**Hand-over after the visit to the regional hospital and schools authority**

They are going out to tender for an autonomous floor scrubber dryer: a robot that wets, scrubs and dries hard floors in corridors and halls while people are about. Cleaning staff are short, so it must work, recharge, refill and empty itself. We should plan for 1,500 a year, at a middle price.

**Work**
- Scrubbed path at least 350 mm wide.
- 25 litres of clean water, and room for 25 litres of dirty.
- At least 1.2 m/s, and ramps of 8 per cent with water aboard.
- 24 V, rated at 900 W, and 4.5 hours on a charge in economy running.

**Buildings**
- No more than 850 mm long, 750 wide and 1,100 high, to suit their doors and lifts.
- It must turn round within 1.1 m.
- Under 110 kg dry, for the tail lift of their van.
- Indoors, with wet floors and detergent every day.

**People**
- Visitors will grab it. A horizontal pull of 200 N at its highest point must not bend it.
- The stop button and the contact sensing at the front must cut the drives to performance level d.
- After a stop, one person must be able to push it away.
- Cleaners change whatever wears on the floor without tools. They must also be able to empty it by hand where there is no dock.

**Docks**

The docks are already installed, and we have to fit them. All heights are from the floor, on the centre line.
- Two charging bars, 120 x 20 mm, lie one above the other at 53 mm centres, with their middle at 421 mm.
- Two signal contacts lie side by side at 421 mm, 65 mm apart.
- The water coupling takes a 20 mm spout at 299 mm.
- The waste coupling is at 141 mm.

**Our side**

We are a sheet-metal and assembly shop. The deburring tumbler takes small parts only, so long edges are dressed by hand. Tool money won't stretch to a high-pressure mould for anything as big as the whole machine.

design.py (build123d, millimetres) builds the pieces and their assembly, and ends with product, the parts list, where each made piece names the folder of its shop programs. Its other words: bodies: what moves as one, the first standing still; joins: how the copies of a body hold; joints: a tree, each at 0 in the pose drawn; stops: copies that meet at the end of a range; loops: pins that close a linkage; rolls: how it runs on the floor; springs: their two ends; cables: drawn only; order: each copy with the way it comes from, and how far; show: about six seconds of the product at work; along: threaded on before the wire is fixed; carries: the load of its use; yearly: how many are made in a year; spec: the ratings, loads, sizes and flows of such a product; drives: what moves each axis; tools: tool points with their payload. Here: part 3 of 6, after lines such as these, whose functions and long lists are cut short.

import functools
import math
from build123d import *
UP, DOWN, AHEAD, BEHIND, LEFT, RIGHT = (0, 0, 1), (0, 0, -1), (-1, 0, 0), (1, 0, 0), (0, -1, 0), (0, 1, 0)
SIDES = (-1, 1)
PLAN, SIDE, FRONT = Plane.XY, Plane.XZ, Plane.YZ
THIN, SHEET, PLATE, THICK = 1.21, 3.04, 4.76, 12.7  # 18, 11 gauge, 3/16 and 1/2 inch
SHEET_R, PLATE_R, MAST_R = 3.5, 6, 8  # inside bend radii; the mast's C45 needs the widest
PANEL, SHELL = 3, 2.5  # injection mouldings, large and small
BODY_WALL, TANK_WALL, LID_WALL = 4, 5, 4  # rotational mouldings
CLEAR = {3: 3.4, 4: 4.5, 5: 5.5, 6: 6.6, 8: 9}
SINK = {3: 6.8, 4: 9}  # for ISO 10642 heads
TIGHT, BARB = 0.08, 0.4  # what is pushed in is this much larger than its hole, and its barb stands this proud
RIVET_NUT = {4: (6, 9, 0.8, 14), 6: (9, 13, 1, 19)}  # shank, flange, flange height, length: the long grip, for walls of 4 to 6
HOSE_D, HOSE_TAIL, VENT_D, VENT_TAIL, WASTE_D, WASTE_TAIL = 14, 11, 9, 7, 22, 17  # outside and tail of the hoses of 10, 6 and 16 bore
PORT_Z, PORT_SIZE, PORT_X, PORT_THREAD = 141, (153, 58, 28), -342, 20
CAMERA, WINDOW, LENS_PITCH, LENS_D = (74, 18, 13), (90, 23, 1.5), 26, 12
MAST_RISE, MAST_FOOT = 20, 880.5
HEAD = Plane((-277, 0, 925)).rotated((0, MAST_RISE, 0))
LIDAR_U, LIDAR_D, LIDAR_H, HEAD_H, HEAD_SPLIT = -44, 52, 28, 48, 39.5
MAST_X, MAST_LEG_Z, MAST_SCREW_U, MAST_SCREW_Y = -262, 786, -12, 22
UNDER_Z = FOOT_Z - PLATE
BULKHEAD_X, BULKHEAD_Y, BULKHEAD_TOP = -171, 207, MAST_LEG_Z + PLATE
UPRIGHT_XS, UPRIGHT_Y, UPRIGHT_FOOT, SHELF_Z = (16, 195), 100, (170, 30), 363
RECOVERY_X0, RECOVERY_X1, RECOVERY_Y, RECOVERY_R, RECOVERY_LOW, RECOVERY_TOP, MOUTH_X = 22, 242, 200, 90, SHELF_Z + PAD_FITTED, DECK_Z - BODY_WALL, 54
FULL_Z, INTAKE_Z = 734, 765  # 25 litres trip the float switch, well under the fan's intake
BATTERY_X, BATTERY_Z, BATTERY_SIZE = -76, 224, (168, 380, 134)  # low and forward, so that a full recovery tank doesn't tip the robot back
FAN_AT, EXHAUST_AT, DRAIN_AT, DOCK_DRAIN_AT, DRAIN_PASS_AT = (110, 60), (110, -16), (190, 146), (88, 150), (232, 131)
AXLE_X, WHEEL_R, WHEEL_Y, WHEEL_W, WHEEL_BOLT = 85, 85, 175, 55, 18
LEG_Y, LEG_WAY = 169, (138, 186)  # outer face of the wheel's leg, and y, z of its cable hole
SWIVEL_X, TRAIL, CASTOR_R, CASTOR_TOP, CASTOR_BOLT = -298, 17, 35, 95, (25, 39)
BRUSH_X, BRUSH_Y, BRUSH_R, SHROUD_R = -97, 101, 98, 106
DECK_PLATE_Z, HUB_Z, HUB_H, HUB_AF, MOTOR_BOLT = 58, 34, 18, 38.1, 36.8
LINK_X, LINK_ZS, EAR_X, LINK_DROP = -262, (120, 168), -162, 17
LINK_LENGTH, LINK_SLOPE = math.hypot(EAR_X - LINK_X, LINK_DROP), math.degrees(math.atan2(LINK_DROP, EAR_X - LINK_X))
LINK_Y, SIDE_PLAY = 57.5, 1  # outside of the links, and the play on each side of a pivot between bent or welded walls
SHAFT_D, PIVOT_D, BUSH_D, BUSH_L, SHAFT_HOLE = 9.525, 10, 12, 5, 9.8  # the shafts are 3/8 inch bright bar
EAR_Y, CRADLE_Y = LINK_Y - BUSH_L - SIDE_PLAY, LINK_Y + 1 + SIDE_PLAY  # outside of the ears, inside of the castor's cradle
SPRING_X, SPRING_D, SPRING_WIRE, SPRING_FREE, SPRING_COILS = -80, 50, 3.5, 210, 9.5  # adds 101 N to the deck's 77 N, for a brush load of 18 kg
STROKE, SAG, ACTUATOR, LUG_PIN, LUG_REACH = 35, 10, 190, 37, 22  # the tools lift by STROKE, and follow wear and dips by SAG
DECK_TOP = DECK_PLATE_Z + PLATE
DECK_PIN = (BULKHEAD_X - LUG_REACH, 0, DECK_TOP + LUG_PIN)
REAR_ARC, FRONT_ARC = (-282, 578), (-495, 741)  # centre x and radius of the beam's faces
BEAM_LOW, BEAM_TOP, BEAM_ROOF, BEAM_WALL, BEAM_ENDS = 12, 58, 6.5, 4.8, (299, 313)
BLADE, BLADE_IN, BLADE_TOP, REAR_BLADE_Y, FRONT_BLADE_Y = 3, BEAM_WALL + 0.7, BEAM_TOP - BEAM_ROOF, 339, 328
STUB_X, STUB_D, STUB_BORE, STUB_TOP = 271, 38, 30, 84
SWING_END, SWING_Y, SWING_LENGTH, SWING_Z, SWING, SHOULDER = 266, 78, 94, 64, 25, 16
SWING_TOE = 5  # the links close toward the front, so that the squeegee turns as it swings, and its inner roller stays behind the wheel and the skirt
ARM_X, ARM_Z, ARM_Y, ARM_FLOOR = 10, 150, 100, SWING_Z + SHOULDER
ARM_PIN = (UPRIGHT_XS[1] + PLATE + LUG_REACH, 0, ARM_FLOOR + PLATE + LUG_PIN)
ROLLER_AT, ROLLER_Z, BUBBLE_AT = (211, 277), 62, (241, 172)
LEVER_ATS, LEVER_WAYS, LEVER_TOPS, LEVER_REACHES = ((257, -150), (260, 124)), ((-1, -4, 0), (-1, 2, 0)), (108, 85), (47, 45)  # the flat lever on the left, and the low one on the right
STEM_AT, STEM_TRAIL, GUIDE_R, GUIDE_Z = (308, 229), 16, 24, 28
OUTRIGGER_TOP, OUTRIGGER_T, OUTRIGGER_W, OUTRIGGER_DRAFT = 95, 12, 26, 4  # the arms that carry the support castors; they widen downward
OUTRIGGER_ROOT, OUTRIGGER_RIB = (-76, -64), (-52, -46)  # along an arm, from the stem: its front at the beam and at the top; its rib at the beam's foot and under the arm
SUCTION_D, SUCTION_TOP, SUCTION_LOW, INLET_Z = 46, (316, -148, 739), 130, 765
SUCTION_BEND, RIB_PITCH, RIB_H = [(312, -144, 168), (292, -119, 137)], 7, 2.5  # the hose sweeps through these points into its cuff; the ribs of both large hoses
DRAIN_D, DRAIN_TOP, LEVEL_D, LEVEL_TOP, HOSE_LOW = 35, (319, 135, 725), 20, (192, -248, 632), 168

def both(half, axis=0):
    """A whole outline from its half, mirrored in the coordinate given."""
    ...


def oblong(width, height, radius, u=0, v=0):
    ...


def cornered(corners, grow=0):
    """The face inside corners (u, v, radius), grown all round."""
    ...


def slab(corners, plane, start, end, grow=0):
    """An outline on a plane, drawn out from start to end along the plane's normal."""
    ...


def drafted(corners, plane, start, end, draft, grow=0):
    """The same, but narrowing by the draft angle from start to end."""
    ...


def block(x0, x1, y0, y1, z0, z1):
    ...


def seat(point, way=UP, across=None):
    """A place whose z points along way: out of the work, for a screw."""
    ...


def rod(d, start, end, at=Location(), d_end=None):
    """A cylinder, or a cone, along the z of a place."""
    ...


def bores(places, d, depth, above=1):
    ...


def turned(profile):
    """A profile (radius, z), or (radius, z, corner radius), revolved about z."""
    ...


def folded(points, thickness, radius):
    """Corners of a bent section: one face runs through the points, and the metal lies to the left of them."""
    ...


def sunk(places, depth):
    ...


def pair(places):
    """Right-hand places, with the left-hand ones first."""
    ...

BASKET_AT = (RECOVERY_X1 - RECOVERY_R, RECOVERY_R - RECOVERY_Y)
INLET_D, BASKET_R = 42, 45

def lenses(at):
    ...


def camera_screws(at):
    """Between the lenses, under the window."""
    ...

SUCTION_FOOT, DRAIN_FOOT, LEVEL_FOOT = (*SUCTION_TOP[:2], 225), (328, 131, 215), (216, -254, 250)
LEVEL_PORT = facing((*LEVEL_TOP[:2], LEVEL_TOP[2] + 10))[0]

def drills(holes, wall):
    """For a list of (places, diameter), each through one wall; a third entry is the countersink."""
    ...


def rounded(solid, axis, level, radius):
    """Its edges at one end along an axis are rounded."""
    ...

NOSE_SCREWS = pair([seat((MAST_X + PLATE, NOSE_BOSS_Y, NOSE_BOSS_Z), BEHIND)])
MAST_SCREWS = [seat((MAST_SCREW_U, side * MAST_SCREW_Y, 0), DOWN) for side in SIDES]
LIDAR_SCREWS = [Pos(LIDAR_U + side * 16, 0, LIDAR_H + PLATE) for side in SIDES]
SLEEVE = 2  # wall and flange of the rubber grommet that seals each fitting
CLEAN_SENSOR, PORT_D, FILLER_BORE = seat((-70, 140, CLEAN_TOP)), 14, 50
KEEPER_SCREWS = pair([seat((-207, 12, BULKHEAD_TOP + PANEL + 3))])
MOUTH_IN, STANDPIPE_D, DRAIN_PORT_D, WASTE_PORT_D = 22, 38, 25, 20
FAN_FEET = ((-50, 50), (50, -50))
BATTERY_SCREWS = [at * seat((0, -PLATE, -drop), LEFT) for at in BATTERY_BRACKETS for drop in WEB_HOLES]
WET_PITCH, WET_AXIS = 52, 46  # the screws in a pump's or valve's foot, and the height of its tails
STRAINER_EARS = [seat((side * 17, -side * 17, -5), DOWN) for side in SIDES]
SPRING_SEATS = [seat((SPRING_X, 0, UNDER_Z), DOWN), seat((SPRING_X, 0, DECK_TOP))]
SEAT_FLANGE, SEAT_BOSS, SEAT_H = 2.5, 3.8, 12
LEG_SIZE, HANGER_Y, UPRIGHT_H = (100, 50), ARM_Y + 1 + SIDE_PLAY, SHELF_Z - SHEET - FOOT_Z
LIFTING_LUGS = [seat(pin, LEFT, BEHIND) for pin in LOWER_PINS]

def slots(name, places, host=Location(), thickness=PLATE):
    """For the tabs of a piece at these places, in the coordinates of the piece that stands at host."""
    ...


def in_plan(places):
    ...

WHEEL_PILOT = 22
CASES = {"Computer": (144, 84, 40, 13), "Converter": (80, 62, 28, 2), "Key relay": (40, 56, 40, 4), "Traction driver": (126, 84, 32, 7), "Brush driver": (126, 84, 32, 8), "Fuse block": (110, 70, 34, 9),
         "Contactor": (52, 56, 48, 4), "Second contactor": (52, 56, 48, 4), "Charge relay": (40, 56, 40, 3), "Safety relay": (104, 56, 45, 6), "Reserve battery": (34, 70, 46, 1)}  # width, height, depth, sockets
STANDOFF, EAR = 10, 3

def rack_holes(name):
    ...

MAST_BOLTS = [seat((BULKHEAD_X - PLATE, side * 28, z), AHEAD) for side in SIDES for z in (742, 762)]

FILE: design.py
def make_mast_core():
    """A bent strip from the bulkhead up through the mast into its head."""
    under = lambda u: tuple(HEAD.from_local_coords((u, 0, LIDAR_H)))[::2]
    knee_u = (MAST_X - under(0)[0]) / math.cos(math.radians(MAST_RISE))
    path = [(BULKHEAD_X - PLATE, 732), (BULKHEAD_X - PLATE, MAST_LEG_Z), (MAST_X, MAST_LEG_Z), under(knee_u), under(-70)]
    with BuildPart() as core:
        add(slab(folded(path[::-1], PLATE, MAST_R), SIDE, -46, 46))
        add([slab([(side * 15, 871, 2), (side * 60, 871, 0), (side * 60, 1050, 0), (side * 28, 1050, 0), (side * 28, 935, 0), (side * 15, 922, 0)], FRONT, -400, -240) for side in SIDES], mode=Mode.SUBTRACT)
        add(bores(MAST_BOLTS, CLEAR[5], PLATE + 1) + bores(NOSE_SCREWS, CLEAR[4], PLATE + 1) + bores([seat((MAST_X + PLATE, 0, 825), BEHIND)], 24, PLATE + 1) + bores(sunk(KEEPER_SCREWS, 3 + PANEL), 5, PLATE + 1), mode=Mode.SUBTRACT)
        add(bores([Location(HEAD) * at for at in LIDAR_SCREWS], CLEAR[4], PLATE + 1) + bores([Location(HEAD) * at for at in sunk(MAST_SCREWS, LIDAR_H)], 4.2, PLATE + 1), mode=Mode.SUBTRACT)
    return core.part


# ======== Brush deck

BRUSHES = [(BRUSH_X, side * BRUSH_Y) for side in SIDES]
SHROUD_LOW, APRON_LOW, APRON_Y, BAND_Z, BAND_H, STRIP_R, STRIP_T = 34, 15, 84, 38, 12, SHROUD_R + 0.5, 3
LIMITER = (8, 16, 1.5)  # sleeve, flange and flange height: the motors' screws clamp steel, and only hold the shroud up
LIMITERS = [seat((x + a * MOTOR_BOLT, y + b * MOTOR_BOLT, DECK_PLATE_Z - PANEL), DOWN) for x, y in BRUSHES for a in SIDES for b in SIDES]
BAND_ANGLES = (6, 40, 90, 140, 174)
BAND_PLACES = [Pos(x, y) * Rot(0, 0, 180 * (y < 0)) for x, y in BRUSHES]
band_seat = lambda angle, radius: Rot(0, 0, angle) * seat((radius, 0, BAND_Z + BAND_H / 2), BEHIND)
BAND_SCREWS = [at * band_seat(angle, STRIP_R + STRIP_T + THIN) for at in BAND_PLACES for angle in BAND_ANGLES]
WATER_X, WATER_Y, PILOT_D = -125, 40, 40  # each brush has its jet, over a trough in its back
RELIEF_Y, RELIEF_R = 40, 4  # the lifted deck hangs by the neck between the ears' reliefs, so their ends are round
NECK_Y = RELIEF_Y - RELIEF_R


def deck_holes(screw):
    """What the deck plate and the shroud share: motor pilots, their screws, and the water jets."""
    places = [(BRUSHES, PILOT_D + 0.4), (in_plan(LIMITERS), screw), ([(WATER_X, side * WATER_Y) for side in SIDES], PORT_D + 0.6)]
    return [rod(d, -5, 5, Pos(*at, DECK_PLATE_Z)) for spots, d in places for at in spots]


def make_deck_plate():
    """. Two ears bent up from it take the rear ends of the links."""
    ear_top, ear_back = LINK_ZS[1] - LINK_DROP + 12, EAR_X + 11
    wing = ear_back + 2 * RELIEF_R
    with BuildPart() as plate:
        add(slab(folded([(-EAR_Y, ear_top), (-EAR_Y, DECK_PLATE_Z), (EAR_Y, DECK_PLATE_Z), (EAR_Y, ear_top)], PLATE, PLATE_R), FRONT, EAR_X - 16, ear_back))
        add(slab(both([(DECK_PIN[0] - 16, NECK_Y, 8), (ear_back, NECK_Y, 0), (ear_back, RELIEF_Y, 0), (wing, RELIEF_Y, 0), (wing, 150, 8), (BRUSH_X + 49, 150, 8)], 1), PLAN, DECK_PLATE_Z, DECK_TOP))
        add(bores([Pos(ear_back + RELIEF_R, side * RELIEF_Y, DECK_TOP) for side in SIDES], 2 * RELIEF_R, PLATE + 1), mode=Mode.SUBTRACT)
        add(deck_holes(CLEAR[6]) + bores(SPRING_SEATS[1:], 5, PLATE + 1) + slots("lifting lug", LIFTING_LUGS[:1]), mode=Mode.SUBTRACT)
        add([rod(SHAFT_HOLE, -60, 60, seat((EAR_X, 0, z - LINK_DROP), RIGHT)) for z in LINK_ZS], mode=Mode.SUBTRACT)
    return plate.part


def shroud_form(inset=0):
    pan = drafted(oblong(2 * SHROUD_R, 2 * (BRUSH_Y + SHROUD_R), SHROUD_R, BRUSH_X), PLAN, APRON_LOW - 20, DECK_PLATE_Z - inset, 1, 1 - inset)
    return rounded(pan, Axis.Z, -1, 1.5 * PANEL - inset)


def shroud_hem():
    """All that lies under the shroud's edge, which dips to an apron at the front."""
    return block(-300, 100, -300, 300, -40, SHROUD_LOW).cut(slab(both([(APRON_Y, APRON_LOW, 0), (APRON_Y + 3, SHROUD_LOW + 1, 0)]), FRONT, -310, BRUSH_X))


SHROUD_HOLES = [(sunk(BAND_SCREWS, STRIP_T + THIN), CLEAR[3])]


def make_shroud(holes=SHROUD_HOLES):
    with BuildPart() as shroud:
        add(shroud_form())
        add([shroud_form(PANEL), shroud_hem()], mode=Mode.SUBTRACT)
        add(deck_holes(LIMITER[0] + 0.5) + bores([Pos(SPRING_X, 0, DECK_PLATE_Z)], 9, PANEL + 1) + drills(holes, PANEL), mode=Mode.SUBTRACT)
    return shroud.part


def half_ring(inner, outer, low, high):
    return Solid.revolve(SIDE * cornered([(inner, low, 0), (outer, low, 0), (outer, high, 0), (inner, high, 0)]), 180, Axis.Z)


def make_skirt_band():
    with BuildPart() as band:
        add(half_ring(STRIP_R + STRIP_T, STRIP_R + STRIP_T + THIN, BAND_Z, BAND_Z + BAND_H))
        add(bores([band_seat(angle, STRIP_R + STRIP_T) for angle in BAND_ANGLES], CLEAR[3], 1, 2), mode=Mode.SUBTRACT)
    return band.part


def make_deck_link():
    """. Two arms and the bridge between them, bent from one blank."""
    top = 11 + 2 * SHEET + SHEET_R
    with BuildPart() as link:
        add(slab(folded([(LINK_Y, -11), (LINK_Y, top), (-LINK_Y, top), (-LINK_Y, -11)], SHEET, SHEET_R), FRONT, -11, LINK_LENGTH + 11))
        add(slab([(-11, -11, 10), (LINK_LENGTH + 11, -11, 10), (LINK_LENGTH + 11, 11, 10), (44, 11, 0), (44, top + 1, 0), (16, top + 1, 0), (16, 11, 0), (-11, 11, 10)], SIDE, -70, 70), mode=Mode.INTERSECT)
        add([rod(BUSH_D, -70, 70, seat((x, 0, 0), RIGHT)) for x in (0, LINK_LENGTH)], mode=Mode.SUBTRACT)
    return link.part


LINK_PLACES = [Pos(LINK_X, 0, z) * Rot(0, LINK_SLOPE, 0) for z in LINK_ZS]
LINK_BUSHES = [at * seat((x, side * LINK_Y, 0), (0, side, 0)) for at in LINK_PLACES for x in (0, LINK_LENGTH) for side in SIDES]
CLIP_T, GROOVE_D, GROOVE_W, SHAFT_END, SHAFT_LEAD = 1, 8, 1.3, 3, 0.6
SHAFT_GRIP = {"Cradle": CRADLE_Y + PLATE + 0.6, "Ear": LINK_Y + 1.6, "Arm": HANGER_Y + PLATE + 0.6}  # from the middle to each clip, with room for the walls' scatter
SHAFT_PLACES = {"Cradle": [seat((LINK_X, 0, z), RIGHT, UP) for z in LINK_ZS], "Ear": [seat((EAR_X, 0, z - LINK_DROP), RIGHT, UP) for z in LINK_ZS], "Arm": [seat((ARM_X, 0, ARM_Z), RIGHT, UP)]}


def shaft_profile(grip):
    """. The grooves take DIN 6799 clips."""
    r, end = SHAFT_D / 2, grip + GROOVE_W + SHAFT_END
    half = [(r, grip), (GROOVE_D / 2, grip), (GROOVE_D / 2, grip + GROOVE_W), (r, grip + GROOVE_W), (r, end - SHAFT_LEAD), (r - SHAFT_LEAD, end), (0, end)]
    return [(x, -z) for x, z in half[::-1]] + half


def lathe_piece(profile):
    with BuildPart() as piece:
        with BuildSketch(SIDE):
            Polygon(*profile, align=None)
        revolve(axis=Axis.Z)
    return piece.part


def make_cradle_shaft():
    return lathe_piece(shaft_profile(SHAFT_GRIP["Cradle"]))


def make_ear_shaft():
    return lathe_piece(shaft_profile(SHAFT_GRIP["Ear"]))


def make_arm_shaft():
    return lathe_piece(shaft_profile(SHAFT_GRIP["Arm"]))


SPIGOT_R = SPRING_D / 2 - SPRING_WIRE - 0.3
SPRING_SEAT = [(CLEAR[5] / 2, 0), (SPRING_D / 2 + 1, 0), (SPRING_D / 2 + 1, SEAT_FLANGE), (SPIGOT_R, SEAT_FLANGE), (SPIGOT_R - 0.2, SEAT_H - 1), (SPIGOT_R - 1, SEAT_H), (SPIGOT_R - 1.9, SEAT_H), (SPIGOT_R - 2.1, SEAT_FLANGE),
               (8, SEAT_FLANGE), (6, SEAT_BOSS), (CLEAR[5] / 2, SEAT_BOSS)]
SPRING_FITTED = UNDER_Z - DECK_TOP - 2 * SEAT_FLANGE


def make_spring_seat():
    return lathe_piece(SPRING_SEAT)


def make_deck_spring():
    with BuildPart() as spring:
        with BuildSketch():
            Circle(SPRING_D / 2)
            Circle(SPRING_D / 2 - SPRING_WIRE, mode=Mode.SUBTRACT)
        extrude(amount=SPRING_FITTED)
    return spring.part


MOTOR_SHAFT, KEY, MAGNET_R, MAGNET_SEAT = 15, (5, 9.8), 14.5, (6.1, 3)
MAGNETS = [Rot(0, 0, angle) * Pos(MAGNET_R, 0) for angle in (60, 180, 300)]


def make_brush_hub():
    """. The hexagon drives the brush; three magnets keep it on."""
    with BuildPart() as hub:
        with BuildSketch():
            RegularPolygon(HUB_AF / 2, 6, major_radius=False)
            Circle(MOTOR_SHAFT / 2, mode=Mode.SUBTRACT)
            Rectangle(KEY[1], KEY[0], align=(Align.MIN, Align.CENTER), mode=Mode.SUBTRACT)  # DIN 6885 keyway
        extrude(amount=HUB_H)
        add([rod(MAGNET_SEAT[0], -1, MAGNET_SEAT[1], at) for at in MAGNETS], mode=Mode.SUBTRACT)
    return hub.part


# ======== Squeegee

def crescent(inset, ends):
    """The beam in plan, inset from both its faces."""
    on = lambda arc, by, y: Vector(arc[0] + math.sqrt((arc[1] + by) ** 2 - y * y), y)
    front, rear = [[on(arc, by, k * y) for k in (-1, 0, 1)] for arc, by, y in ((FRONT_ARC, inset, ends[0]), (REAR_ARC, -inset, ends[1]))]
    return Wire([Edge.make_three_point_arc(*front), Edge.make_line(front[2], rear[2]), Edge.make_three_point_arc(*rear[::-1]), Edge.make_line(rear[0], front[0])])


def crescent_block(low, high, inset, lean, longer=0, ends=BEAM_ENDS):
    """It leans in by lean toward its top, and by three times that in y at the ends."""
    return Solid.make_loft([Pos(0, 0, z) * crescent(inset + by, [y + longer - 3 * by for y in ends]) for z, by in ((low, 0), (high, lean))], ruled=True)


BEAM_LEAN, ROOF_Z = 1.2, BEAM_TOP - BEAM_ROOF
OUTRIGGERS = pair([seat((*STEM_AT, 0), UP, (STEM_AT[0] - REAR_ARC[0], STEM_AT[1], 0))])
LEVERS, ROLLERS = [seat((*at, BEAM_TOP), UP, way) for at, way in zip(LEVER_ATS, LEVER_WAYS)], pair([seat((*ROLLER_AT, ROLLER_Z))])
BEAM_PINS = [seat((SWING_END, side * SWING_Y, SWING_Z)) for side in SIDES]
BEAM_TAPPED = [(at, at.position.Z - ROOF_Z) for at in BEAM_PINS + ROLLERS] + [(at * Pos(0, 0, OUTRIGGER_TOP), OUTRIGGER_T) for at in OUTRIGGERS]  # M8, and how deep


def beam_rooms():
    """The channel, open at its ends, and the bore of the stub."""
    return [crescent_block(BEAM_LOW - 4, ROOF_Z, BEAM_WALL - 0.1, BEAM_LEAN, 6), rod(STUB_BORE + 1.6, ROOF_Z - 1, STUB_TOP + 1, Pos(STUB_X, 0), STUB_BORE - 0.6)]


def outrigger_parts():
    """An arm with the rib under its root, and the room beneath the arm, in the coordinates of OUTRIGGERS."""
    half, under, (root, knee), (foot, head) = OUTRIGGER_W / 2, OUTRIGGER_TOP - OUTRIGGER_T, OUTRIGGER_ROOT, OUTRIGGER_RIB
    flared = drafted(both([(root - 9, half + 3, 0), (half, half - 1, half - 2)], 1), PLAN, OUTRIGGER_TOP, BEAM_LOW, -OUTRIGGER_DRAFT)
    beneath = slab([(foot, BEAM_LOW, 0), (2 * OUTRIGGER_W, BEAM_LOW, 0), (2 * OUTRIGGER_W, under, 0), (head, under, 8)], SIDE, -40, 40)
    side = [(foot - 5, BEAM_LOW, 0), (OUTRIGGER_W, BEAM_LOW, 0), (OUTRIGGER_W, OUTRIGGER_TOP, 0), (knee, OUTRIGGER_TOP, 10), (root, BEAM_TOP - 1, 0), (foot - 5, BEAM_TOP - 1, 0)]
    hollow = drafted(oblong(30, OUTRIGGER_W - 3, 3, knee - 12), PLAN, BEAM_TOP, OUTRIGGER_TOP + 1, -3)  # it leaves two ribs in front of the root
    return flared.intersect(slab(side, SIDE, -40, 40)).solid().cut(beneath, hollow), flared.intersect(beneath).solid()


def make_beam(drilled=True):
    with BuildPart() as beam:
        add(crescent_block(BEAM_LOW, BEAM_TOP, 0, BEAM_LEAN))
        add([rod(19, ROOF_Z - at.position.Z, 0, at, 18) for at in BEAM_PINS + ROLLERS])
        add(rod(STUB_D + 0.4, BEAM_TOP - 1, STUB_TOP, Pos(STUB_X, 0), STUB_D - 1.2))
        for side in SIDES:  # the tabs on its rear edge
            tab = Plane(Pos(REAR_ARC[0], 0) * Rot(0, 0, side * 13.2) * Pos(REAR_ARC[1] - 4.6, 0))
            add(drafted(oblong(5, 52, 1.5), tab, BEAM_TOP - 1, 80, 2))
        add([at * outrigger_parts()[0] for at in OUTRIGGERS])
        add(beam_rooms(), mode=Mode.SUBTRACT)
        if drilled:
            add([rod(8, -depth - 1, 1, at) for at, depth in BEAM_TAPPED] + bores(LEVERS, CLEAR[6], BEAM_ROOF + 1), mode=Mode.SUBTRACT)
    return beam.part


CORE_LOW, CORE_TOP, CORE_IN, CORE_ENDS = 14, ROOF_Z - 0.2, BLADE_IN + 2.1, (293, 299)
PEG_Z, PEG_D, PEG_IN, RIB_YS, RIB_LOW = 26, 6, BLADE_IN + 0.1, range(-275, 276, 50), 30
FRONT_PEGS, REAR_PEGS = [5 * k for k in range(-4, 5)], [7 * k for k in range(-4, 5)]  # degrees


def core_room(wall):
    room = crescent_block(CORE_LOW - 2, CORE_TOP - wall, CORE_IN + 0.2 + wall, 0.8, -wall, CORE_ENDS)
    return room.fillet(SHELL / 2, [edge for edge in room.edges().group_by(Axis.Z)[-1] if edge.length > 100])


def pegs(arc, angles, d, start, end):
    """Along the radii of one of the beam's faces, from start to end inside it."""
    inward = 1 if arc is FRONT_ARC else -1
    return [rod(d, start, end, Pos(arc[0], 0) * Rot(0, 0, angle) * seat((arc[1], 0, PEG_Z), (inward, 0, 0))) for angle in angles]


def make_blade_core():
    """. The blades hang on its pegs, and the beam's walls keep them there. Its ridge squeezes them by a fifth and seals; ribs hold its walls against the suction."""
    with BuildPart() as core:
        add(Solid.make_loft([Pos(0, 0, z) * crescent(CORE_IN + by, [y - 2 * by for y in CORE_ENDS]) for z, by in ((CORE_LOW, 0.4), (PEG_Z, 0), (CORE_TOP, 1.2))], ruled=True))
        add(pegs(FRONT_ARC, FRONT_PEGS, PEG_D, PEG_IN, CORE_IN + 1.5) + pegs(REAR_ARC, REAR_PEGS, PEG_D, PEG_IN, CORE_IN + 1.5))
        add(core_room(SHELL).cut(*[drafted(oblong(200, 1.6, 0, STUB_X - 40, y), PLAN, CORE_TOP, RIB_LOW, 0.6) for y in RIB_YS]), mode=Mode.SUBTRACT)
        add([rod(12.4, -BEAM_ROOF - 1, -BEAM_ROOF - 8.5, at, 12) for at in LEVERS])
        add(bores(LEVERS, 7, BEAM_ROOF + 11) + bores([Pos(STUB_X, 0, CORE_TOP)], 26, SHELL + 1), mode=Mode.SUBTRACT)
    return core.part


def blade(centre, radius, tip):
    half = math.degrees(math.asin(tip / (radius + BLADE / 2)))
    section = SIDE * cornered([(radius, 0, 0), (radius + BLADE, 0, 0), (radius + BLADE, BLADE_TOP, 0), (radius, BLADE_TOP, 0)])
    return Pos(centre, 0) * Rot(0, 0, -half) * Solid.revolve(section, 2 * half, Axis.Z)


PEG_HOLE = PEG_D + 0.4


def make_rear_blade():
    with BuildPart() as strip:
        add(blade(REAR_ARC[0], REAR_ARC[1] - BLADE_IN - BLADE, REAR_BLADE_Y))
        add(pegs(REAR_ARC, REAR_PEGS, PEG_HOLE, 0, 12), mode=Mode.SUBTRACT)
    return strip.part

NOTCH_ANGLES, NOTCH = (-15, -9, -3, 3, 9, 15), (8, 7)  # they let the water in


def make_front_blade():
    with BuildPart() as strip:
        add(blade(FRONT_ARC[0], FRONT_ARC[1] + BLADE_IN, FRONT_BLADE_Y))
        add(pegs(FRONT_ARC, FRONT_PEGS, PEG_HOLE, 0, 12), mode=Mode.SUBTRACT)
        add([Pos(FRONT_ARC[0], 0) * Rot(0, 0, angle) * block(FRONT_ARC[1], FRONT_ARC[1] + 12, -NOTCH[0] / 2, NOTCH[0] / 2, -1, NOTCH[1]) for angle in NOTCH_ANGLES], mode=Mode.SUBTRACT)
    return strip.part


SWING_W, STOP_D, STOP_ALONG = 24, 12, 45
SWING_ROOTS = [Pos(SWING_END, side * SWING_Y) * Rot(0, 0, side * SWING_TOE) * Pos(-SWING_LENGTH, 0) for side in SIDES]
SWING_PINS = [seat(at.position + Vector(0, 0, ARM_FLOOR), DOWN) for at in SWING_ROOTS]
STOPS = [at * Rot(0, 0, -side * SWING) * seat((STOP_ALONG, -side * (SWING_W + STOP_D) / 2, ARM_FLOOR), DOWN) for at, side in zip(SWING_ROOTS, SIDES)]


def swing_out():
    """How far one link has turned outward when the other meets its buffer."""
    span = (SWING_ROOTS[1] * Rot(0, 0, -SWING) * Pos(SWING_LENGTH, 0)).position - SWING_ROOTS[0].position
    corner = math.acos((SWING_LENGTH ** 2 + span.length ** 2 - (2 * SWING_Y) ** 2) / (2 * SWING_LENGTH * span.length))
    return round(math.degrees(corner - math.atan2(span.Y, span.X)) - SWING_TOE, 2)


def make_lift_arm():
    """. A channel whose walls run forward to the pivot."""
    rear, rise = ARM_PIN[0] + 13, ARM_FLOOR + PLATE + PLATE_R + 3
    with BuildPart() as arm:
        add(slab(folded([(-ARM_Y, 180), (-ARM_Y, ARM_FLOOR), (ARM_Y, ARM_FLOOR), (ARM_Y, 180)], PLATE, PLATE_R), FRONT, -20, rear))
        add(slab([(ARM_X - 22, ARM_Z - 8, 12), (150, rise, 0), (150, 60, 0), (rear, 60, 0), (rear, ARM_FLOOR + 34, 8), (ARM_X - 8, ARM_Z + 20, 12)], SIDE, -110, 110), mode=Mode.INTERSECT)
        add([rod(BUSH_D, -110, 110, seat((ARM_X, 0, ARM_Z), RIGHT))] + bores(SWING_PINS, 8.2, PLATE + 1) + bores(STOPS, 4, PLATE + 1) + slots("lifting lug", LIFTING_LUGS[1:]), mode=Mode.SUBTRACT)
    return arm.part


def make_swing_link():
    """Thick, so that each pivot has two bushes, one from each side, against the squeegee's tilt."""
    with BuildPart() as link:
        with BuildSketch():
            SlotCenterPoint((SWING_LENGTH / 2, 0), (0, 0), SWING_W)
            with Locations((0, 0), (SWING_LENGTH, 0)):
                Circle(BUSH_D / 2, mode=Mode.SUBTRACT)
        extrude(amount=THICK)
    return link.part


LINK_SCREW = [(0, -11), (3.3, -11), (4, -10.3), (4, -2), (3.1, -2), (3.1, 0), (PIVOT_D / 2, 0), (PIVOT_D / 2, SHOULDER), (12, SHOULDER), (12, SHOULDER + 13), (11, SHOULDER + 14), (0, SHOULDER + 14)]  # M8, turned by hand


def make_link_screw():
    return lathe_piece(LINK_SCREW)


# ======== Small turned pieces

def port_profile(d, length, thread, shank, tail):
    """A spout on the outside, a shank with a thread of 1.5 pitch through the wall, and behind it a hose tail, if any."""
    r, bore = thread / 2, (tail or WASTE_TAIL) / 2 - 1.5
    start = [(bore, -shank - 16), (tail / 2 - 0.6, -shank - 16), (tail / 2, -shank - 15), (tail / 2, -shank)] if tail else [(bore, -shank)]
    return [*start, (r - 1, -shank), (r, 1 - shank), (r, -2.65), (r - 1.1, -2.65), (r - 1.1, 0), (d / 2, 0), (d / 2, length - 1), (d / 2 - 1, length), (bore, length)]


NOZZLE_SHANK, PORT_SHANK, PORT_HEAD = 13, 26, 5
NOZZLE_MOUTH = (16, 20)  # diameter and depth
FILL_NOZZLE, DRAIN_PORT = port_profile(20, 52, 16, NOZZLE_SHANK, HOSE_TAIL), port_profile(25, PORT_HEAD, PORT_THREAD, PORT_SHANK, 0)


def make_fill_nozzle():
    mouth, depth, (bore, tip) = NOZZLE_MOUTH[0] / 2, NOZZLE_MOUTH[1], FILL_NOZZLE[-1]
    return lathe_piece(FILL_NOZZLE[:-1] + [(mouth, tip), (mouth, tip - depth), (bore, tip - depth - (mouth - bore) * math.tan(math.radians(20)))])


def make_drain_port():
    return lathe_piece(DRAIN_PORT)


BOARD_SIZE, BOARD_T = (160, 100), 1.6
BOARD_PLUGS = {"supply": (-72, -20), "safe": (-72, 20), **{name: (x, -42) for name, x in (("pump", -44), ("drain", -28), ("valve", -12), ("fill", 12), ("relay", 28), ("reserve", 46))},
               **{f"light {k + 1}": (72, 18 * k - 27) for k in range(4)},
               **{name: (x, 42) for name, x in (("clean", -60), ("recovery", -47), ("right button", -36), ("left button", -25), ("release", -14), ("dock", 12), ("console", 32), ("link", 56))}}


def make_control_board():
    """. It reads the floats, the dock and the switches, and switches the pumps, the valves, the lights and the key relay."""
    with BuildPart() as board:
        with BuildSketch():
            Rectangle(*BOARD_SIZE)
            with Locations(rack_holes("Control board")):
                Circle(1.6, mode=Mode.SUBTRACT)
        extrude(amount=BOARD_T)
    return board.part


# ======== Bought units, to their outside sizes

def unit(*solids, less=()):
    with BuildPart() as piece:
        add(list(solids))
        if less:
            add(list(less), mode=Mode.SUBTRACT)
    return piece.part


def hexagon(across_flats, low, high):
    corner = across_flats / math.sqrt(3)
    return slab([(corner * math.cos(k * math.pi / 3), corner * math.sin(k * math.pi / 3), 0) for k in range(6)], PLAN, low, high)


def shank(d, length):
    return [(0, -length), (d / 2 - 0.12 * d, -length), (d / 2, 0.12 * d - length), (d / 2, 0)]


def cap_screw(d, length):
    head, key = {4: (7, 3), 5: (8.5, 4), 6: (10, 5), 8: (13, 6)}[d]
    return unit(turned(shank(d, length) + [(head / 2, 0), (head / 2, 0.9 * d), (head / 2 - 0.1 * d, d), (0, d)]), less=[hexagon(key, 0.45 * d, d + 1)])


def button_screw(d, length):
    head, key = {3: (5.7, 2), 4: (7.6, 2.5), 5: (9.5, 3), 6: (10.5, 4)}[d]
    return unit(turned(shank(d, length) + [(head / 2, 0), (head / 2, 0.08 * d), (0.45 * head, 0.22 * d), (0.2 * head, 0.55 * d), (0, 0.55 * d)]), less=[hexagon(key, 0.2 * d, d)])


def sunk_screw(d, length):
    return unit(turned(shank(d, length)[:-1] + [(d / 2, (d - SINK[d]) / 2), (1.12 * d, 1.12 * d - SINK[d] / 2), (0, 1.12 * d - SINK[d] / 2)]), less=[hexagon({3: 2, 4: 2.5}[d], -0.4 * d, 1)])


def tapping_screw(d, length):
    recess = [block(-0.5 * d, 0.5 * d, -0.1 * d, 0.1 * d, 0.4 * d, d), block(-0.1 * d, 0.1 * d, -0.5 * d, 0.5 * d, 0.4 * d, d)]
    return unit(turned([(0, -length), (0.1 * d, -length), (d / 2, 0.8 * d - length), (d / 2, 0), (0.95 * d, 0), (0.95 * d, 0.48 * d), (0.62 * d, 0.83 * d), (0, 0.83 * d)]), less=recess)


def nut(d, across_flats, height):
    return unit(hexagon(across_flats, 0, height), less=[rod(d, -1, height + 1)])


def ring(outer, inner, low, high):
    return unit(rod(outer, low, high), less=[rod(inner, low - 1, high + 1)])


def lock_nut(d=8):
    across, height = {3: (5.5, 4), 4: (7, 5), 8: (13, 9.2)}[d]
    return unit(hexagon(across, 0, 0.74 * height), rod(0.94 * across, 0.74 * height, height, d_end=0.8 * across), less=[rod(d, -1, height + 1)])


def dome_nut():
    return unit(hexagon(13, 0, 6.4), turned([(0, 6), (6.15, 6), (6.15, 16, 6), (0, 16)]), less=[rod(8, -1, 9.6)])


def e_clip(groove, outside, thickness):
    return unit(rod(outside, 0, thickness), less=[rod(groove, -1, 2), block(0, outside, -0.42 * groove, 0.42 * groove, -1, 2)])


def rivet_nut(d):
    body, flange, height, length = RIVET_NUT[d]
    return unit(turned([(d / 2, height - length), ((body + TIGHT) / 2, height - length), ((body + TIGHT) / 2, 0), (flange / 2, 0), (flange / 2, height), (d / 2, height)]))


def blind_nut():
    """A closed-end, long-grip M4 rivet nut whose small head sinks flush."""
    r = (RIVET_NUT[4][0] + TIGHT) / 2
    return unit(turned([(0, -17), (r, -17), (r, 0), (2, 0), (2, -15), (0, -15)]))


def tee_nut():
    barrel = (RIVET_NUT[6][0] + TIGHT) / 2
    return unit(turned([(3, 0.2 - BODY_WALL), (barrel, 0.2 - BODY_WALL), (barrel, 0), (9, 0), (9, 1.5), (4.5, 1.5), (4.5, 4), (3, 4)]))


def stud(d, length):
    return unit(turned(shank(d, length) + [(0, 0)]))


def shoulder_screw():
    return unit(turned(shank(8, 14) + [(PIVOT_D / 2, 0), (PIVOT_D / 2, SHOULDER), (8, SHOULDER), (8, SHOULDER + 7), (0, SHOULDER + 7)]), less=[hexagon(5, SHOULDER + 3, SHOULDER + 8)])


def clinch_stud():
    return unit(turned([(0, 0), (2, 0), (2, 24.5), (1.55, 25), (0, 25)]))


def flanged_sleeve(d, bore, length, flange, height):
    """Its flange stands on z = 0."""
    return unit(rod(d, -length, 0), rod(flange, 0, height), less=[rod(bore, -length - 1, height + 1)])


LUG_T, LUG_BARREL = 1.2, (10, 12)  # its barrel stands beside the stud: how far, and how high


def cable_lug(d):
    barrel = Pos(0, LUG_BARREL[0])
    return unit(slab(oblong(9, 9 + LUG_BARREL[0], 4.5, 0, LUG_BARREL[0] / 2), PLAN, 0, LUG_T), rod(d, 0, LUG_BARREL[1], barrel), less=[rod(4.3, -1, 2)])


def magnet():
    return unit(rod(6, 0, 3))


def bush(shaft):
    bore, outside = shaft / 2 + 0.05, (BUSH_D + TIGHT) / 2
    return unit(turned([(bore, -BUSH_L), (outside - 0.3, -BUSH_L), (outside, 0.6 - BUSH_L), (outside, 0), (9, 0), (9, 1), (bore, 1)]))


WHEEL_IN = WHEEL_Y - LEG_Y


def wheel_stator():
    """Pilot, flange, axle, windings and brake."""
    at = seat((0, 0, 0), RIGHT)
    return unit(rod(WHEEL_PILOT - 0.3, -4, 0, at), rod(70, 0, WHEEL_IN + 10, at), rod(120, WHEEL_IN + 10, WHEEL_IN + 42, at), less=[rod(8, -1, 13, seat((a * WHEEL_BOLT, 0, b * WHEEL_BOLT), RIGHT)) for a in SIDES for b in SIDES])


def wheel_rotor():
    """Magnet drum, covers and tread."""
    a, b = WHEEL_IN, WHEEL_IN + WHEEL_W
    profile = [(35.1, a + 2), (66, a + 2), (68, a), (WHEEL_R, a, 6), (WHEEL_R, b, 6), (72, b), (70, b - 1), (62, b + 9, 20), (0, b + 11), (0, a + 42.1), (60.1, a + 42.1), (60.1, a + 9.9), (35.1, a + 9.9)]
    return unit(Rot(-90, 0, 0) * turned(profile))


def castor_plate():
    return unit(slab(oblong(68, 98, 8), PLAN, CASTOR_TOP - 3, CASTOR_TOP), rod(54, CASTOR_TOP - 11, CASTOR_TOP - 2), rod(14, CASTOR_TOP - 19, CASTOR_TOP - 4),
                less=[rod(CLEAR[8], 80, 100, Pos(a * CASTOR_BOLT[0], b * CASTOR_BOLT[1])) for a in SIDES for b in SIDES])


def fork(top, trail, axle_z, half, thickness, crown, axle):
    """A castor's fork under its race, with the axle bolt."""
    cheek = [(-crown / 2 + 4, top, 0), (-crown / 2 + 4, top - 8, 4), (trail - 9, axle_z - 10, 7), (trail + 10, axle_z - 8, 7), (crown / 2 + 2, top, 0)]
    at = seat((trail, 0, axle_z), RIGHT)
    return [slab(oblong(crown, 2 * (half + thickness), 3, 2), PLAN, top - 3, top), *[slab(cheek, SIDE, side * half, side * (half + thickness)) for side in SIDES], rod(axle, -half - thickness - 6, half + thickness + 6, at),
            *[at * hexagon(1.6 * axle, side * (half + thickness), side * (half + thickness + 4)) for side in SIDES]]


def castor_fork():
    top = CASTOR_TOP - 15
    return unit(*fork(top, TRAIL, CASTOR_R, 27, 3, 50, 8), rod(50, top - 1, CASTOR_TOP - 11.1), less=[rod(14.1, top - 4.1, CASTOR_TOP)])


def small_wheel(radius, width, bore, crown):
    h = width / 2
    return unit(Rot(-90, 0, 0) * turned([(bore / 2, -h), (0.3 * radius, -h), (0.35 * radius, 2 - h), (0.55 * radius, 2 - h), (0.6 * radius, -h), (radius, -h, crown), (radius, h, crown), (0.6 * radius, h), (0.55 * radius, h - 2),
                                        (0.35 * radius, h - 2), (0.3 * radius, h), (bore / 2, h)]))


GUIDE_TOP, STEM_TOP = 62, 105


def guide_stem():
    return unit(rod(8, GUIDE_TOP - 3, STEM_TOP), rod(26, GUIDE_TOP + 0.1, GUIDE_TOP + 6), hexagon(13, GUIDE_TOP + 6, GUIDE_TOP + 11))


def guide_fork():
    return unit(*fork(GUIDE_TOP, STEM_TRAIL, GUIDE_Z, 9, 3, 28, 6), less=[rod(8.1, GUIDE_TOP - 4, GUIDE_TOP + 1)])


def star_knob():
    return unit(rod(18, 0, 8), turned([(0, 7), (17.5, 7, 2), (17.5, 18, 3), (11, 18), (10, 16.5), (0, 16.5)]), less=[rod(8, -1, 13)] + [rod(10, 6, 19, Rot(0, 0, k * 60) * Pos(19, 0)) for k in range(6)])


ROLLER_H = 37


def roller_sleeve():
    return unit(turned([(4.2, 0), (12, 0), (12, 2), (6, 2), (6, ROLLER_H - 1), (10, ROLLER_H - 1), (10, ROLLER_H), (4.2, ROLLER_H)]))


def wall_roller():
    return unit(turned([(6.05, 2.5), (16, 2.5), (17, 6), (30, 6, 1), (31, 12), (34, 13, 1), (34, 29, 1), (31, 30), (30, 35.5, 1.5), (6.05, 35.5)]))


def clamping_lever(top, reach):
    """A flat handle on a collar. Lifted, it turns freely on its stud."""
    height, thick = top - BEAM_TOP, 12
    handle = slab(both([(-9, 9, 8), (reach, 4.5, 3)], 1), PLAN, height - thick, height)
    return unit(rod(6, -16, 1), rod(14, 0, height - thick - 8), rod(9, 1, height - 1), handle.chamfer(1, None, handle.edges().filter_by(PLAN)))


def spirit_level():
    return unit(turned([(0, 0), (9, 0), (9, 7, 1), (7, 7), (7, 6.4), (0, 7.4)]))


CUFF, CUFF_L = seat((0, -27, SUCTION_LOW), LEFT), 33  # from the stub's axis


def hose_elbow():
    """It pushes on the beam's stub, and ends in a spigot for the hose's cuff."""
    path = Wire(FilletPolyline((0, 0, BEAM_TOP), (0, 0, SUCTION_LOW), CUFF.position, radius=26).edges())
    tube = lambda d: Solid.sweep(Face(Wire.make_circle(d / 2, PLAN.offset(BEAM_TOP))), path)
    return unit(tube(SUCTION_D), rod(SUCTION_D, 0, 2, CUFF), rod(SUCTION_D - 8, 0, CUFF_L - 6, CUFF), less=[tube(STUB_D - 1.6), rod(31, -1, CUFF_L, CUFF)])


def hose_cuff():
    """It is bonded to the ribbed hose, and stretched over the elbow's spigot."""
    r, bore = SUCTION_D / 2, SUCTION_D / 2 - 4.4
    ribs = [point for z in (19, 26) for point in ((r - 2.5, z), (r, z + 2.5), (r - 2.5, z + 5))]
    return unit(turned([(bore, 2), (r + 2, 2, 1), (r + 2, 17, 1), (r - 2.5, 17), *ribs, (r - 2.5, CUFF_L), (bore, CUFF_L)]))


def inlet_elbow():
    """From the top of the hose through the body into the tank, in the coordinates of INLET. The basket snaps over the bead at its tip."""
    reach, drop, tip = math.dist(SUCTION_TOP[:2], BASKET_AT), SUCTION_TOP[2] - INLET_Z, BASKET_R - 16
    path = Wire(FilletPolyline((0, 0, tip), (0, 0, reach), (drop, 0, reach), radius=23).edges())
    tube = lambda d: Solid.sweep(Face(Wire.make_circle(d / 2, PLAN.offset(tip))), path)
    cuff = seat((drop, 0, reach), AHEAD)
    return unit(tube(INLET_D + 1), rod(INLET_D, tip + 0.5, tip + 5, d_end=INLET_D + 2.4), rod(SUCTION_D - 8, -1, 14, cuff), less=[tube(INLET_D - 8), rod(INLET_D - 8, -1, 15, cuff)])


def ribbed_hose(path, d, bore):
    """A corrugated hose along a wire."""
    count, root = round(path.length / RIB_PITCH), d - 2 * RIB_H
    stations = [(0, root)] + [((k + part) / count, size) for k in range(count) for part, size in ((0.25, root), (0.55, d), (0.85, root))] + [(1, root)]
    stations += [(1 - k / count, bore) for k in range(count + 1)]
    circles = []
    for along, size in stations:
        way = path.tangent_at(along)
        across = Vector(1, 1, 0) - way * way.dot(Vector(1, 1, 0))
        circles.append(Edge.make_circle(size / 2, Plane(path.position_at(along), x_dir=across, z_dir=way)))
    return Solid(Shell([Face.make_surface_from_curves(a, b) for a, b in zip(circles, circles[1:] + circles[:1])])).fix()


def hose_path(top, foot, *ends):
    """Straight from top to foot, then in a sweep to a straight end."""
    *through, start, end = [Vector(p) for p in ends]
    return Wire([Edge.make_line(top, foot), Edge.make_spline([Vector(foot), *through, start], [(Vector(foot) - Vector(top)).normalized(), (end - start).normalized()]), Edge.make_line(start, end)])


def suction_hose():
    """Its upright run; the bend that follows the squeegee is among the cables."""
    return ribbed_hose(Wire([Edge.make_line(SUCTION_TOP, SUCTION_FOOT)]), SUCTION_D, SUCTION_D - 9.6)


def drain_hose():
    return ribbed_hose(hose_path(DRAIN_TOP, DRAIN_FOOT, (284, DRAIN_PASS_AT[1], HOSE_LOW), (DRAIN_PASS_AT[0] + 26, DRAIN_PASS_AT[1], HOSE_LOW)), DRAIN_D, DRAIN_PORT_D - 1.4)


LEVEL_END, VENT_REACH = (LEVEL_FOOT[0], -180, HOSE_LOW), 18


def level_tube():
    path = hose_path(LEVEL_TOP, LEVEL_FOOT, (LEVEL_END[0], -190, HOSE_LOW), LEVEL_END)
    tube = lambda d: Solid.sweep(Face(Wire.make_circle(d / 2, Plane(LEVEL_TOP, z_dir=path.tangent_at(0)))), path)
    return unit(tube(LEVEL_D), less=[tube(LEVEL_D - 7.4)])


def barbed(d, depth):
    """The barb on a shank, which catches behind a wall of that depth."""
    return rod(d - 0.2, -depth - 3, -depth, d_end=d + 2 * BARB)


def catches(width, depth):
    """Two narrow barbs on opposite sides of a shank."""
    return [slab([(side * (width / 2 - 1), -depth, 0), (side * (width / 2 + 1.5 * BARB), -depth, 0), (side * (width / 2 - 1), -depth - 10, 0)], SIDE, -2, 2) for side in SIDES]


def level_elbow():
    """In the coordinates of LEVEL_PORT: x is up."""
    top = (LEVEL_PORT.inverse() * Pos(*LEVEL_TOP)).position
    down = seat(top, (LEVEL_PORT.inverse() * Pos(*LEVEL_FOOT)).position - top)
    return unit(rod(13, -16, top.Z), rod(VENT_TAIL, -VENT_REACH, 0), *catches(13, BODY_WALL + 0.15), rod(22, 0.3, 3), Pos(0, 0, top.Z) * Solid.make_sphere(9), rod(17, -10, -0.2, down), rod(13, -1, 12, down))


def drain_elbow():
    drop = UNDER_Z - HOSE_LOW
    out = seat((0, 0, drop), BEHIND)
    return unit(rod(DRAIN_PORT_D, -28, drop), rod(32, 0, drop + 14), rod(DRAIN_PORT_D, 0, 42, out), less=[rod(19, -29, drop + 9), rod(19, 0, 43, out)])


def tube_joiner():
    return unit(rod(LEVEL_D - 7, -8, 1), rod(LEVEL_D, 0, 4), rod(HOSE_TAIL, 3, 20), less=[rod(7, -9, 21)])


def drain_cap():
    return unit(turned([(DRAIN_D / 2 - 0.3, -30), (21, -30, 1), (21, 0, 1), (18, 0), (18, 29, 1), (15, 29), (14, 14), (0, 14), (0, 0), (DRAIN_D / 2 - 0.3, 0)]))


def hose_clip(d, reach, height, aside=0):
    """An open clip on a foot; z stands off the wall and x runs along the hose."""
    along = seat((0, aside, reach), BEHIND)
    return unit(rod(d + 5, -height / 2, height / 2, along), block(-height / 2, height / 2, -7, 7, 0.2, reach - d / 2 + 2),
                less=[rod(d - 0.6, -height, height, along), block(-height, height, aside - 0.4 * d, aside + 0.4 * d, reach, reach + d), rod(CLEAR[4], -1, reach), rod(9, 3.2, reach + d)])


def tank_grommet(d):
    """It snaps into a tank's wall, and the fitting of that diameter squeezes it by 17%."""
    bore, hole = d / 2 - 0.2, d / 2 + SLEEVE + 0.2
    return unit(turned([(bore, -TANK_WALL - SLEEVE), (hole - 0.5, -TANK_WALL - SLEEVE), (hole + 0.5, -TANK_WALL - 0.4), (hole + 0.5, -TANK_WALL), (hole, -TANK_WALL), (hole, 0), (hole + 4, 0), (hole + 4, SLEEVE), (bore, SLEEVE)]))


GROMMET_L = TANK_WALL + 2 * SLEEVE


def spigot(d):
    """What goes through a tank's grommet, from the fitting's flange down."""
    return [rod(d, -GROMMET_L - 2, 1), barbed(d, GROMMET_L + 0.1)]


def barb(d, tail, outside=18):
    return unit(*spigot(d), rod(d + 8, 0, 3), rod(tail, 2, outside), less=[rod(d - 6, -15, outside + 1)])


ELBOW_Z, ELBOW_REACH = 12, 24


def small_elbow(shank, tail=HOSE_TAIL, ways=(BEHIND,)):
    """With two ways, a tee."""
    places = [seat((0, 0, ELBOW_Z), way) for way in ways]
    return unit(*shank, rod(18, 0, 20), *[rod(tail, 0, ELBOW_REACH, at) for at in places], less=[rod(9, -15, 17), *[rod(tail - 3, 0, ELBOW_REACH + 1, at) for at in places]])


PORT_RISER = seat((39, 0, 0), UP)


def port_elbow():
    """Its swivel nut goes on the drain port's shank, which ends at the origin."""
    along = seat((0, 0, 0), BEHIND)
    return unit(rod(27, -9, 5, along), rod(22, 0, PORT_RISER.position.X + 11, along), rod(WASTE_TAIL, 0, 32, PORT_RISER),
                less=[rod(PORT_THREAD, -10, 1, along), rod(WASTE_TAIL - 3, 0, PORT_RISER.position.X + 8, along), rod(WASTE_TAIL - 3, 0, 33, PORT_RISER)])


def port_valve():
    """A flat-faced valve, which the dock's coupling opens; it is set in its seat with retaining compound."""
    return unit(rod(WASTE_TAIL - 3.06, -20, 0), rod(22, 0, 0.8))


def level_switch(length, *floats):
    return unit(*spigot(PORT_D), rod(22, 0, 6), rod(8, -length, -7), *[rod(13, -depth, 30 - depth) for depth in floats])


def standpipe():
    """Air enters through the slots in its head and goes down to the fan."""
    intake, foot, collar = INTAKE_Z - RECOVERY_LOW, SHELF_Z - RECOVERY_LOW - 22, Pos(0, 0, TANK_WALL + SLEEVE)
    cage = [block(-31, 31, y - 2.5, y + 2.5, intake, intake + 34) for y in (-12, -4, 4, 12)]
    return unit(rod(STANDPIPE_D, foot, intake), collar * barbed(STANDPIPE_D, GROMMET_L + 0.1), rod(48, 0, 4, collar), rod(58, intake - 9, intake + 42), less=[rod(STANDPIPE_D - 5, foot - 1, intake + 38), *cage])


def filler_cap():
    """Its fluted rim stands out over the neck, with room for the fingers under it."""
    flutes = [rod(12, -1, 12, Rot(0, 0, k * 30) * Pos(45, 0)) for k in range(12)]
    return unit(turned([(0, -10), (FILLER_BORE / 2 - 0.5, -10), (FILLER_BORE / 2 + 0.5, -7), (FILLER_BORE / 2 + 0.5, 0), (42, 0), (42, 11, 2), (0, 11)]), less=flutes)


BATTERY_PLUGS = [(50, 110), (-50, 110), (50, 75), (-50, 75)]
BATTERY_INSERTS = [Pos(-BATTERY_X, 0, -BATTERY_Z) * at for at in sunk(BATTERY_SCREWS, PLATE)]


def battery():
    """Its two terminals, its charging plug and its data plug face the left panel."""
    length, width, height = BATTERY_SIZE
    return unit(slab(oblong(length, width, 6), PLAN, 0, height), *[rod(16, -1, 12, seat((x, -width / 2, z), LEFT)) for x, z in BATTERY_PLUGS], less=[rod(4, -10, 1, at) for at in BATTERY_INSERTS])


FAN_H = 118


def fan():
    """The motor's cooling air comes from below; the air from the tank leaves by the scroll's spigot."""
    feet, outlet = [Pos(x, y) for x, y in FAN_FEET], Pos(Vector(EXHAUST_AT) - Vector(FAN_AT))
    return unit(turned([(0, 9), (46, 9), (46, 60), (52, 62), (52, FAN_H - 18, 6), (19, FAN_H - 14), (19, FAN_H), (16, FAN_H), (16, FAN_H - 20), (0, FAN_H - 20)]), *[rod(44, 9, 12, at * Pos(-at.position * 0.18)) for at in feet],
                block(-17, 17, outlet.position.Y, 0, 64, 94), rod(STANDPIPE_D, 20, 96, outlet), less=[rod(CLEAR[5], 0, 13, at) for at in feet] + [rod(STANDPIPE_D - 6, 19, 90, outlet)])


def gearmotor():
    size = 2 * MOTOR_BOLT + 16
    return unit(slab(oblong(size, size, 7), PLAN, 0, 42), turned([(0, 41), (44, 41), (44, 100, 5), (0, 100)]), rod(PILOT_D, -3, 1),
                less=[rod(20.1, -4, 20.1)] + [rod(6, -1, 14, Pos(a * MOTOR_BOLT, b * MOTOR_BOLT)) for a in SIDES for b in SIDES])


MOTOR_NOSE = DECK_TOP - HUB_Z - HUB_H


def gearmotor_shaft():
    end = -MOTOR_NOSE - HUB_H + 0.5
    return unit(rod(20, -MOTOR_NOSE, 20), rod(MOTOR_SHAFT - 0.02, end, 0), block(0, KEY[1] - 0.2, -KEY[0] / 2 + 0.02, KEY[0] / 2 - 0.02, end + 1, -MOTOR_NOSE - 1), less=[rod(6, end - 1, end + 15)])


def disc_brush():
    """The solution falls into the trough in its back, and through the holes among the bristles."""
    tufts = [rod(d, 0, 29, Rot(0, 0, 360 * k / count) * Pos(radius, 0)) for radius, count, d in ((BRUSH_R - 4.5, 60, 8.4), (81, 30, 11), (52, 16, 14)) for k in range(count)]
    jet = math.hypot(WATER_X - BRUSH_X, WATER_Y - BRUSH_Y)
    trough = [(jet + 10, 40), (jet + 6, 32), (jet - 6, 32), (jet - 10, 40)]
    return unit(turned([(12, 26), (30, 26), (32, 28), (BRUSH_R, 28), (BRUSH_R, 40, 2), *trough, (30, 40), (28, HUB_Z + 13), (12, HUB_Z + 13)]), *tufts,
                less=[hexagon(HUB_AF + 0.3, HUB_Z, 60), rod(36, HUB_Z - 1.5, HUB_Z + 1), *[rod(8, 27, 33, Rot(0, 0, 30 * k) * Pos(jet, 0)) for k in range(12)]])


def strip_brush():
    tufts = [rod(4.6, SAG + 2, BAND_Z - 0.2, Rot(0, 0, 180 * (k + 0.5) / 60) * Pos(STRIP_R + 2.6, 0)) for k in range(60)]
    return unit(half_ring(STRIP_R, STRIP_R + STRIP_T, BAND_Z - 3, BAND_Z + BAND_H), *tufts, less=bores([band_seat(angle, STRIP_R) for angle in BAND_ANGLES], CLEAR[3], 1, 4))


CLEVIS_GAP, CLEVIS_Y, ROD_D = PLATE + 0.6, 9, 20
PIN_AXIS = seat((0, 0, 0), RIGHT)


def actuator_case():
    """Its upper pin lies at the origin, and the rod comes out downward."""
    return unit(slab(oblong(20, 2 * CLEVIS_Y, 3), PLAN, -16, 9), slab(oblong(38, 72, 16, 0, -18), PLAN, -42, -14), rod(28, -128, -41), rod(34, -76, -41, Pos(0, -36)),
                less=[block(-11, 11, -CLEVIS_GAP / 2, CLEVIS_GAP / 2, -13, 10), rod(6.1, -12, 12, PIN_AXIS), rod(ROD_D + 0.1, -129, -50)])


def actuator_rod():
    """Its lower pin lies at the origin."""
    return unit(rod(ROD_D, -9, ACTUATOR - 50 - STROKE), less=[block(-11, 11, -CLEVIS_GAP / 2, CLEVIS_GAP / 2, -10, 13 + 2 * SAG), rod(6.1, -12, 12, PIN_AXIS), *[block(-11, 11, side * CLEVIS_Y, side * 11, -10, 9) for side in SIDES]])


def clevis_pin():
    end = -2 * CLEVIS_Y - 0.1
    return unit(turned([(0, end - 3), (3, end - 3), (3, end - 0.75), (2.5, end - 0.75), (2.5, end), (3, end), (3, 0), (5, 0), (5, 2), (0, 2)]))


def socket_spots(name):
    width, height, depth, count = CASES[name]
    return [((k + 0.5) * width / count - width / 2, 10 - height / 2, depth + 6) for k in range(count)]


def cased(name, fins=0):
    """An electronic unit on a screwed base plate, with a row of keyed sockets under its fins."""
    width, height, depth, _ = CASES[name]
    holes = rack_holes(name)
    ribs = [block(x - 1, x + 1, 22 - height / 2, height / 2 - 3, depth - 1, depth + 8) for x in [(k / (fins - 1) - 0.5) * (width - 10) for k in range(fins)]]
    sockets = [block(x - 5, x + 5, y - 6, y + 6, depth - 1, z) for x, y, z in socket_spots(name)]
    return unit(slab(oblong(holes[-1][0] * 2 + 12, height, 4), PLAN, 0, EAR), slab(oblong(width, height, 3), PLAN, 0, depth), *ribs, *sockets, less=[rod(CLEAR[4], -1, EAR + 1, Pos(*hole)) for hole in holes])


PUMP_SIZE, VALVE_SIZE, TAIL_L = (44, 64), (28, 40), 16  # diameter and length of the bodies


def footed(*solids):
    """A pump or valve on its foot, which is tapped from below."""
    return unit(slab(oblong(24, WET_PITCH + 14, 5), PLAN, 0, 12), block(-8, 8, -14, 14, 0, WET_AXIS), *solids, less=[rod(5, -1, 10, Pos(0, side * WET_PITCH / 2)) for side in SIDES])


def inline_unit(d, length, coil=0):
    axis = seat((0, 0, WET_AXIS), RIGHT)
    return footed(rod(d, -length / 2, length / 2, axis), rod(HOSE_TAIL, -length / 2 - TAIL_L, length / 2 + TAIL_L, axis), *[rod(24, WET_AXIS, WET_AXIS + 32) for _ in range(coil)])


WASTE_IN, WASTE_OUT = Pos(0, 0, 125), Rot(0, 0, 50) * seat((42, 0, 76), BEHIND)


def drain_pump():
    return footed(rod(48, 20, 105), rod(WASTE_TAIL, -25, 0, WASTE_IN), rod(WASTE_TAIL, -42, 0, WASTE_OUT))


STRAINER_TAILS = [seat((0, side * 34, -16), (0, side, 0)) for side in SIDES] + [Pos(0, 0, 8)]  # to the level tube, from the tank, to the pump


def strainer():
    """It hangs under the chassis, where its bowl is unscrewed by hand; this shuts off the tank."""
    return unit(rod(34, -30, 0), rod(31, -64, -29), Rot(0, 0, -45) * slab(oblong(62, 14, 6), PLAN, -5, 0), *[rod(HOSE_TAIL, -20, 0, at) for at in STRAINER_TAILS], less=bores(STRAINER_EARS, CLEAR[5], 6, 0))


def lidar():
    return unit(rod(LIDAR_D, -1, LIDAR_H), Solid.revolve(SIDE * Face(Wire([Edge.make_line((0, -23), (0, -0.1)), Edge.make_line((0, -0.1), (29.5, -0.1)), Edge.make_three_point_arc((29.5, -0.1), (19, -16.3), (0, -23))])), 360, Axis.Z),
                less=[rod(4, -PLATE - 8, 1, at) for at in LIDAR_SCREWS_LOCAL])


LIDAR_SCREWS_LOCAL = [Pos(-LIDAR_U, 0) * at for at in LIDAR_SCREWS]


def depth_camera():
    return unit(slab(oblong(*CAMERA[:2], 6), PLAN, -CAMERA[2], 0), *[rod(LENS_D - 1, -1, 1.5, at) for at in lenses(Location())], less=bores(camera_screws(Location()), 3, 7))
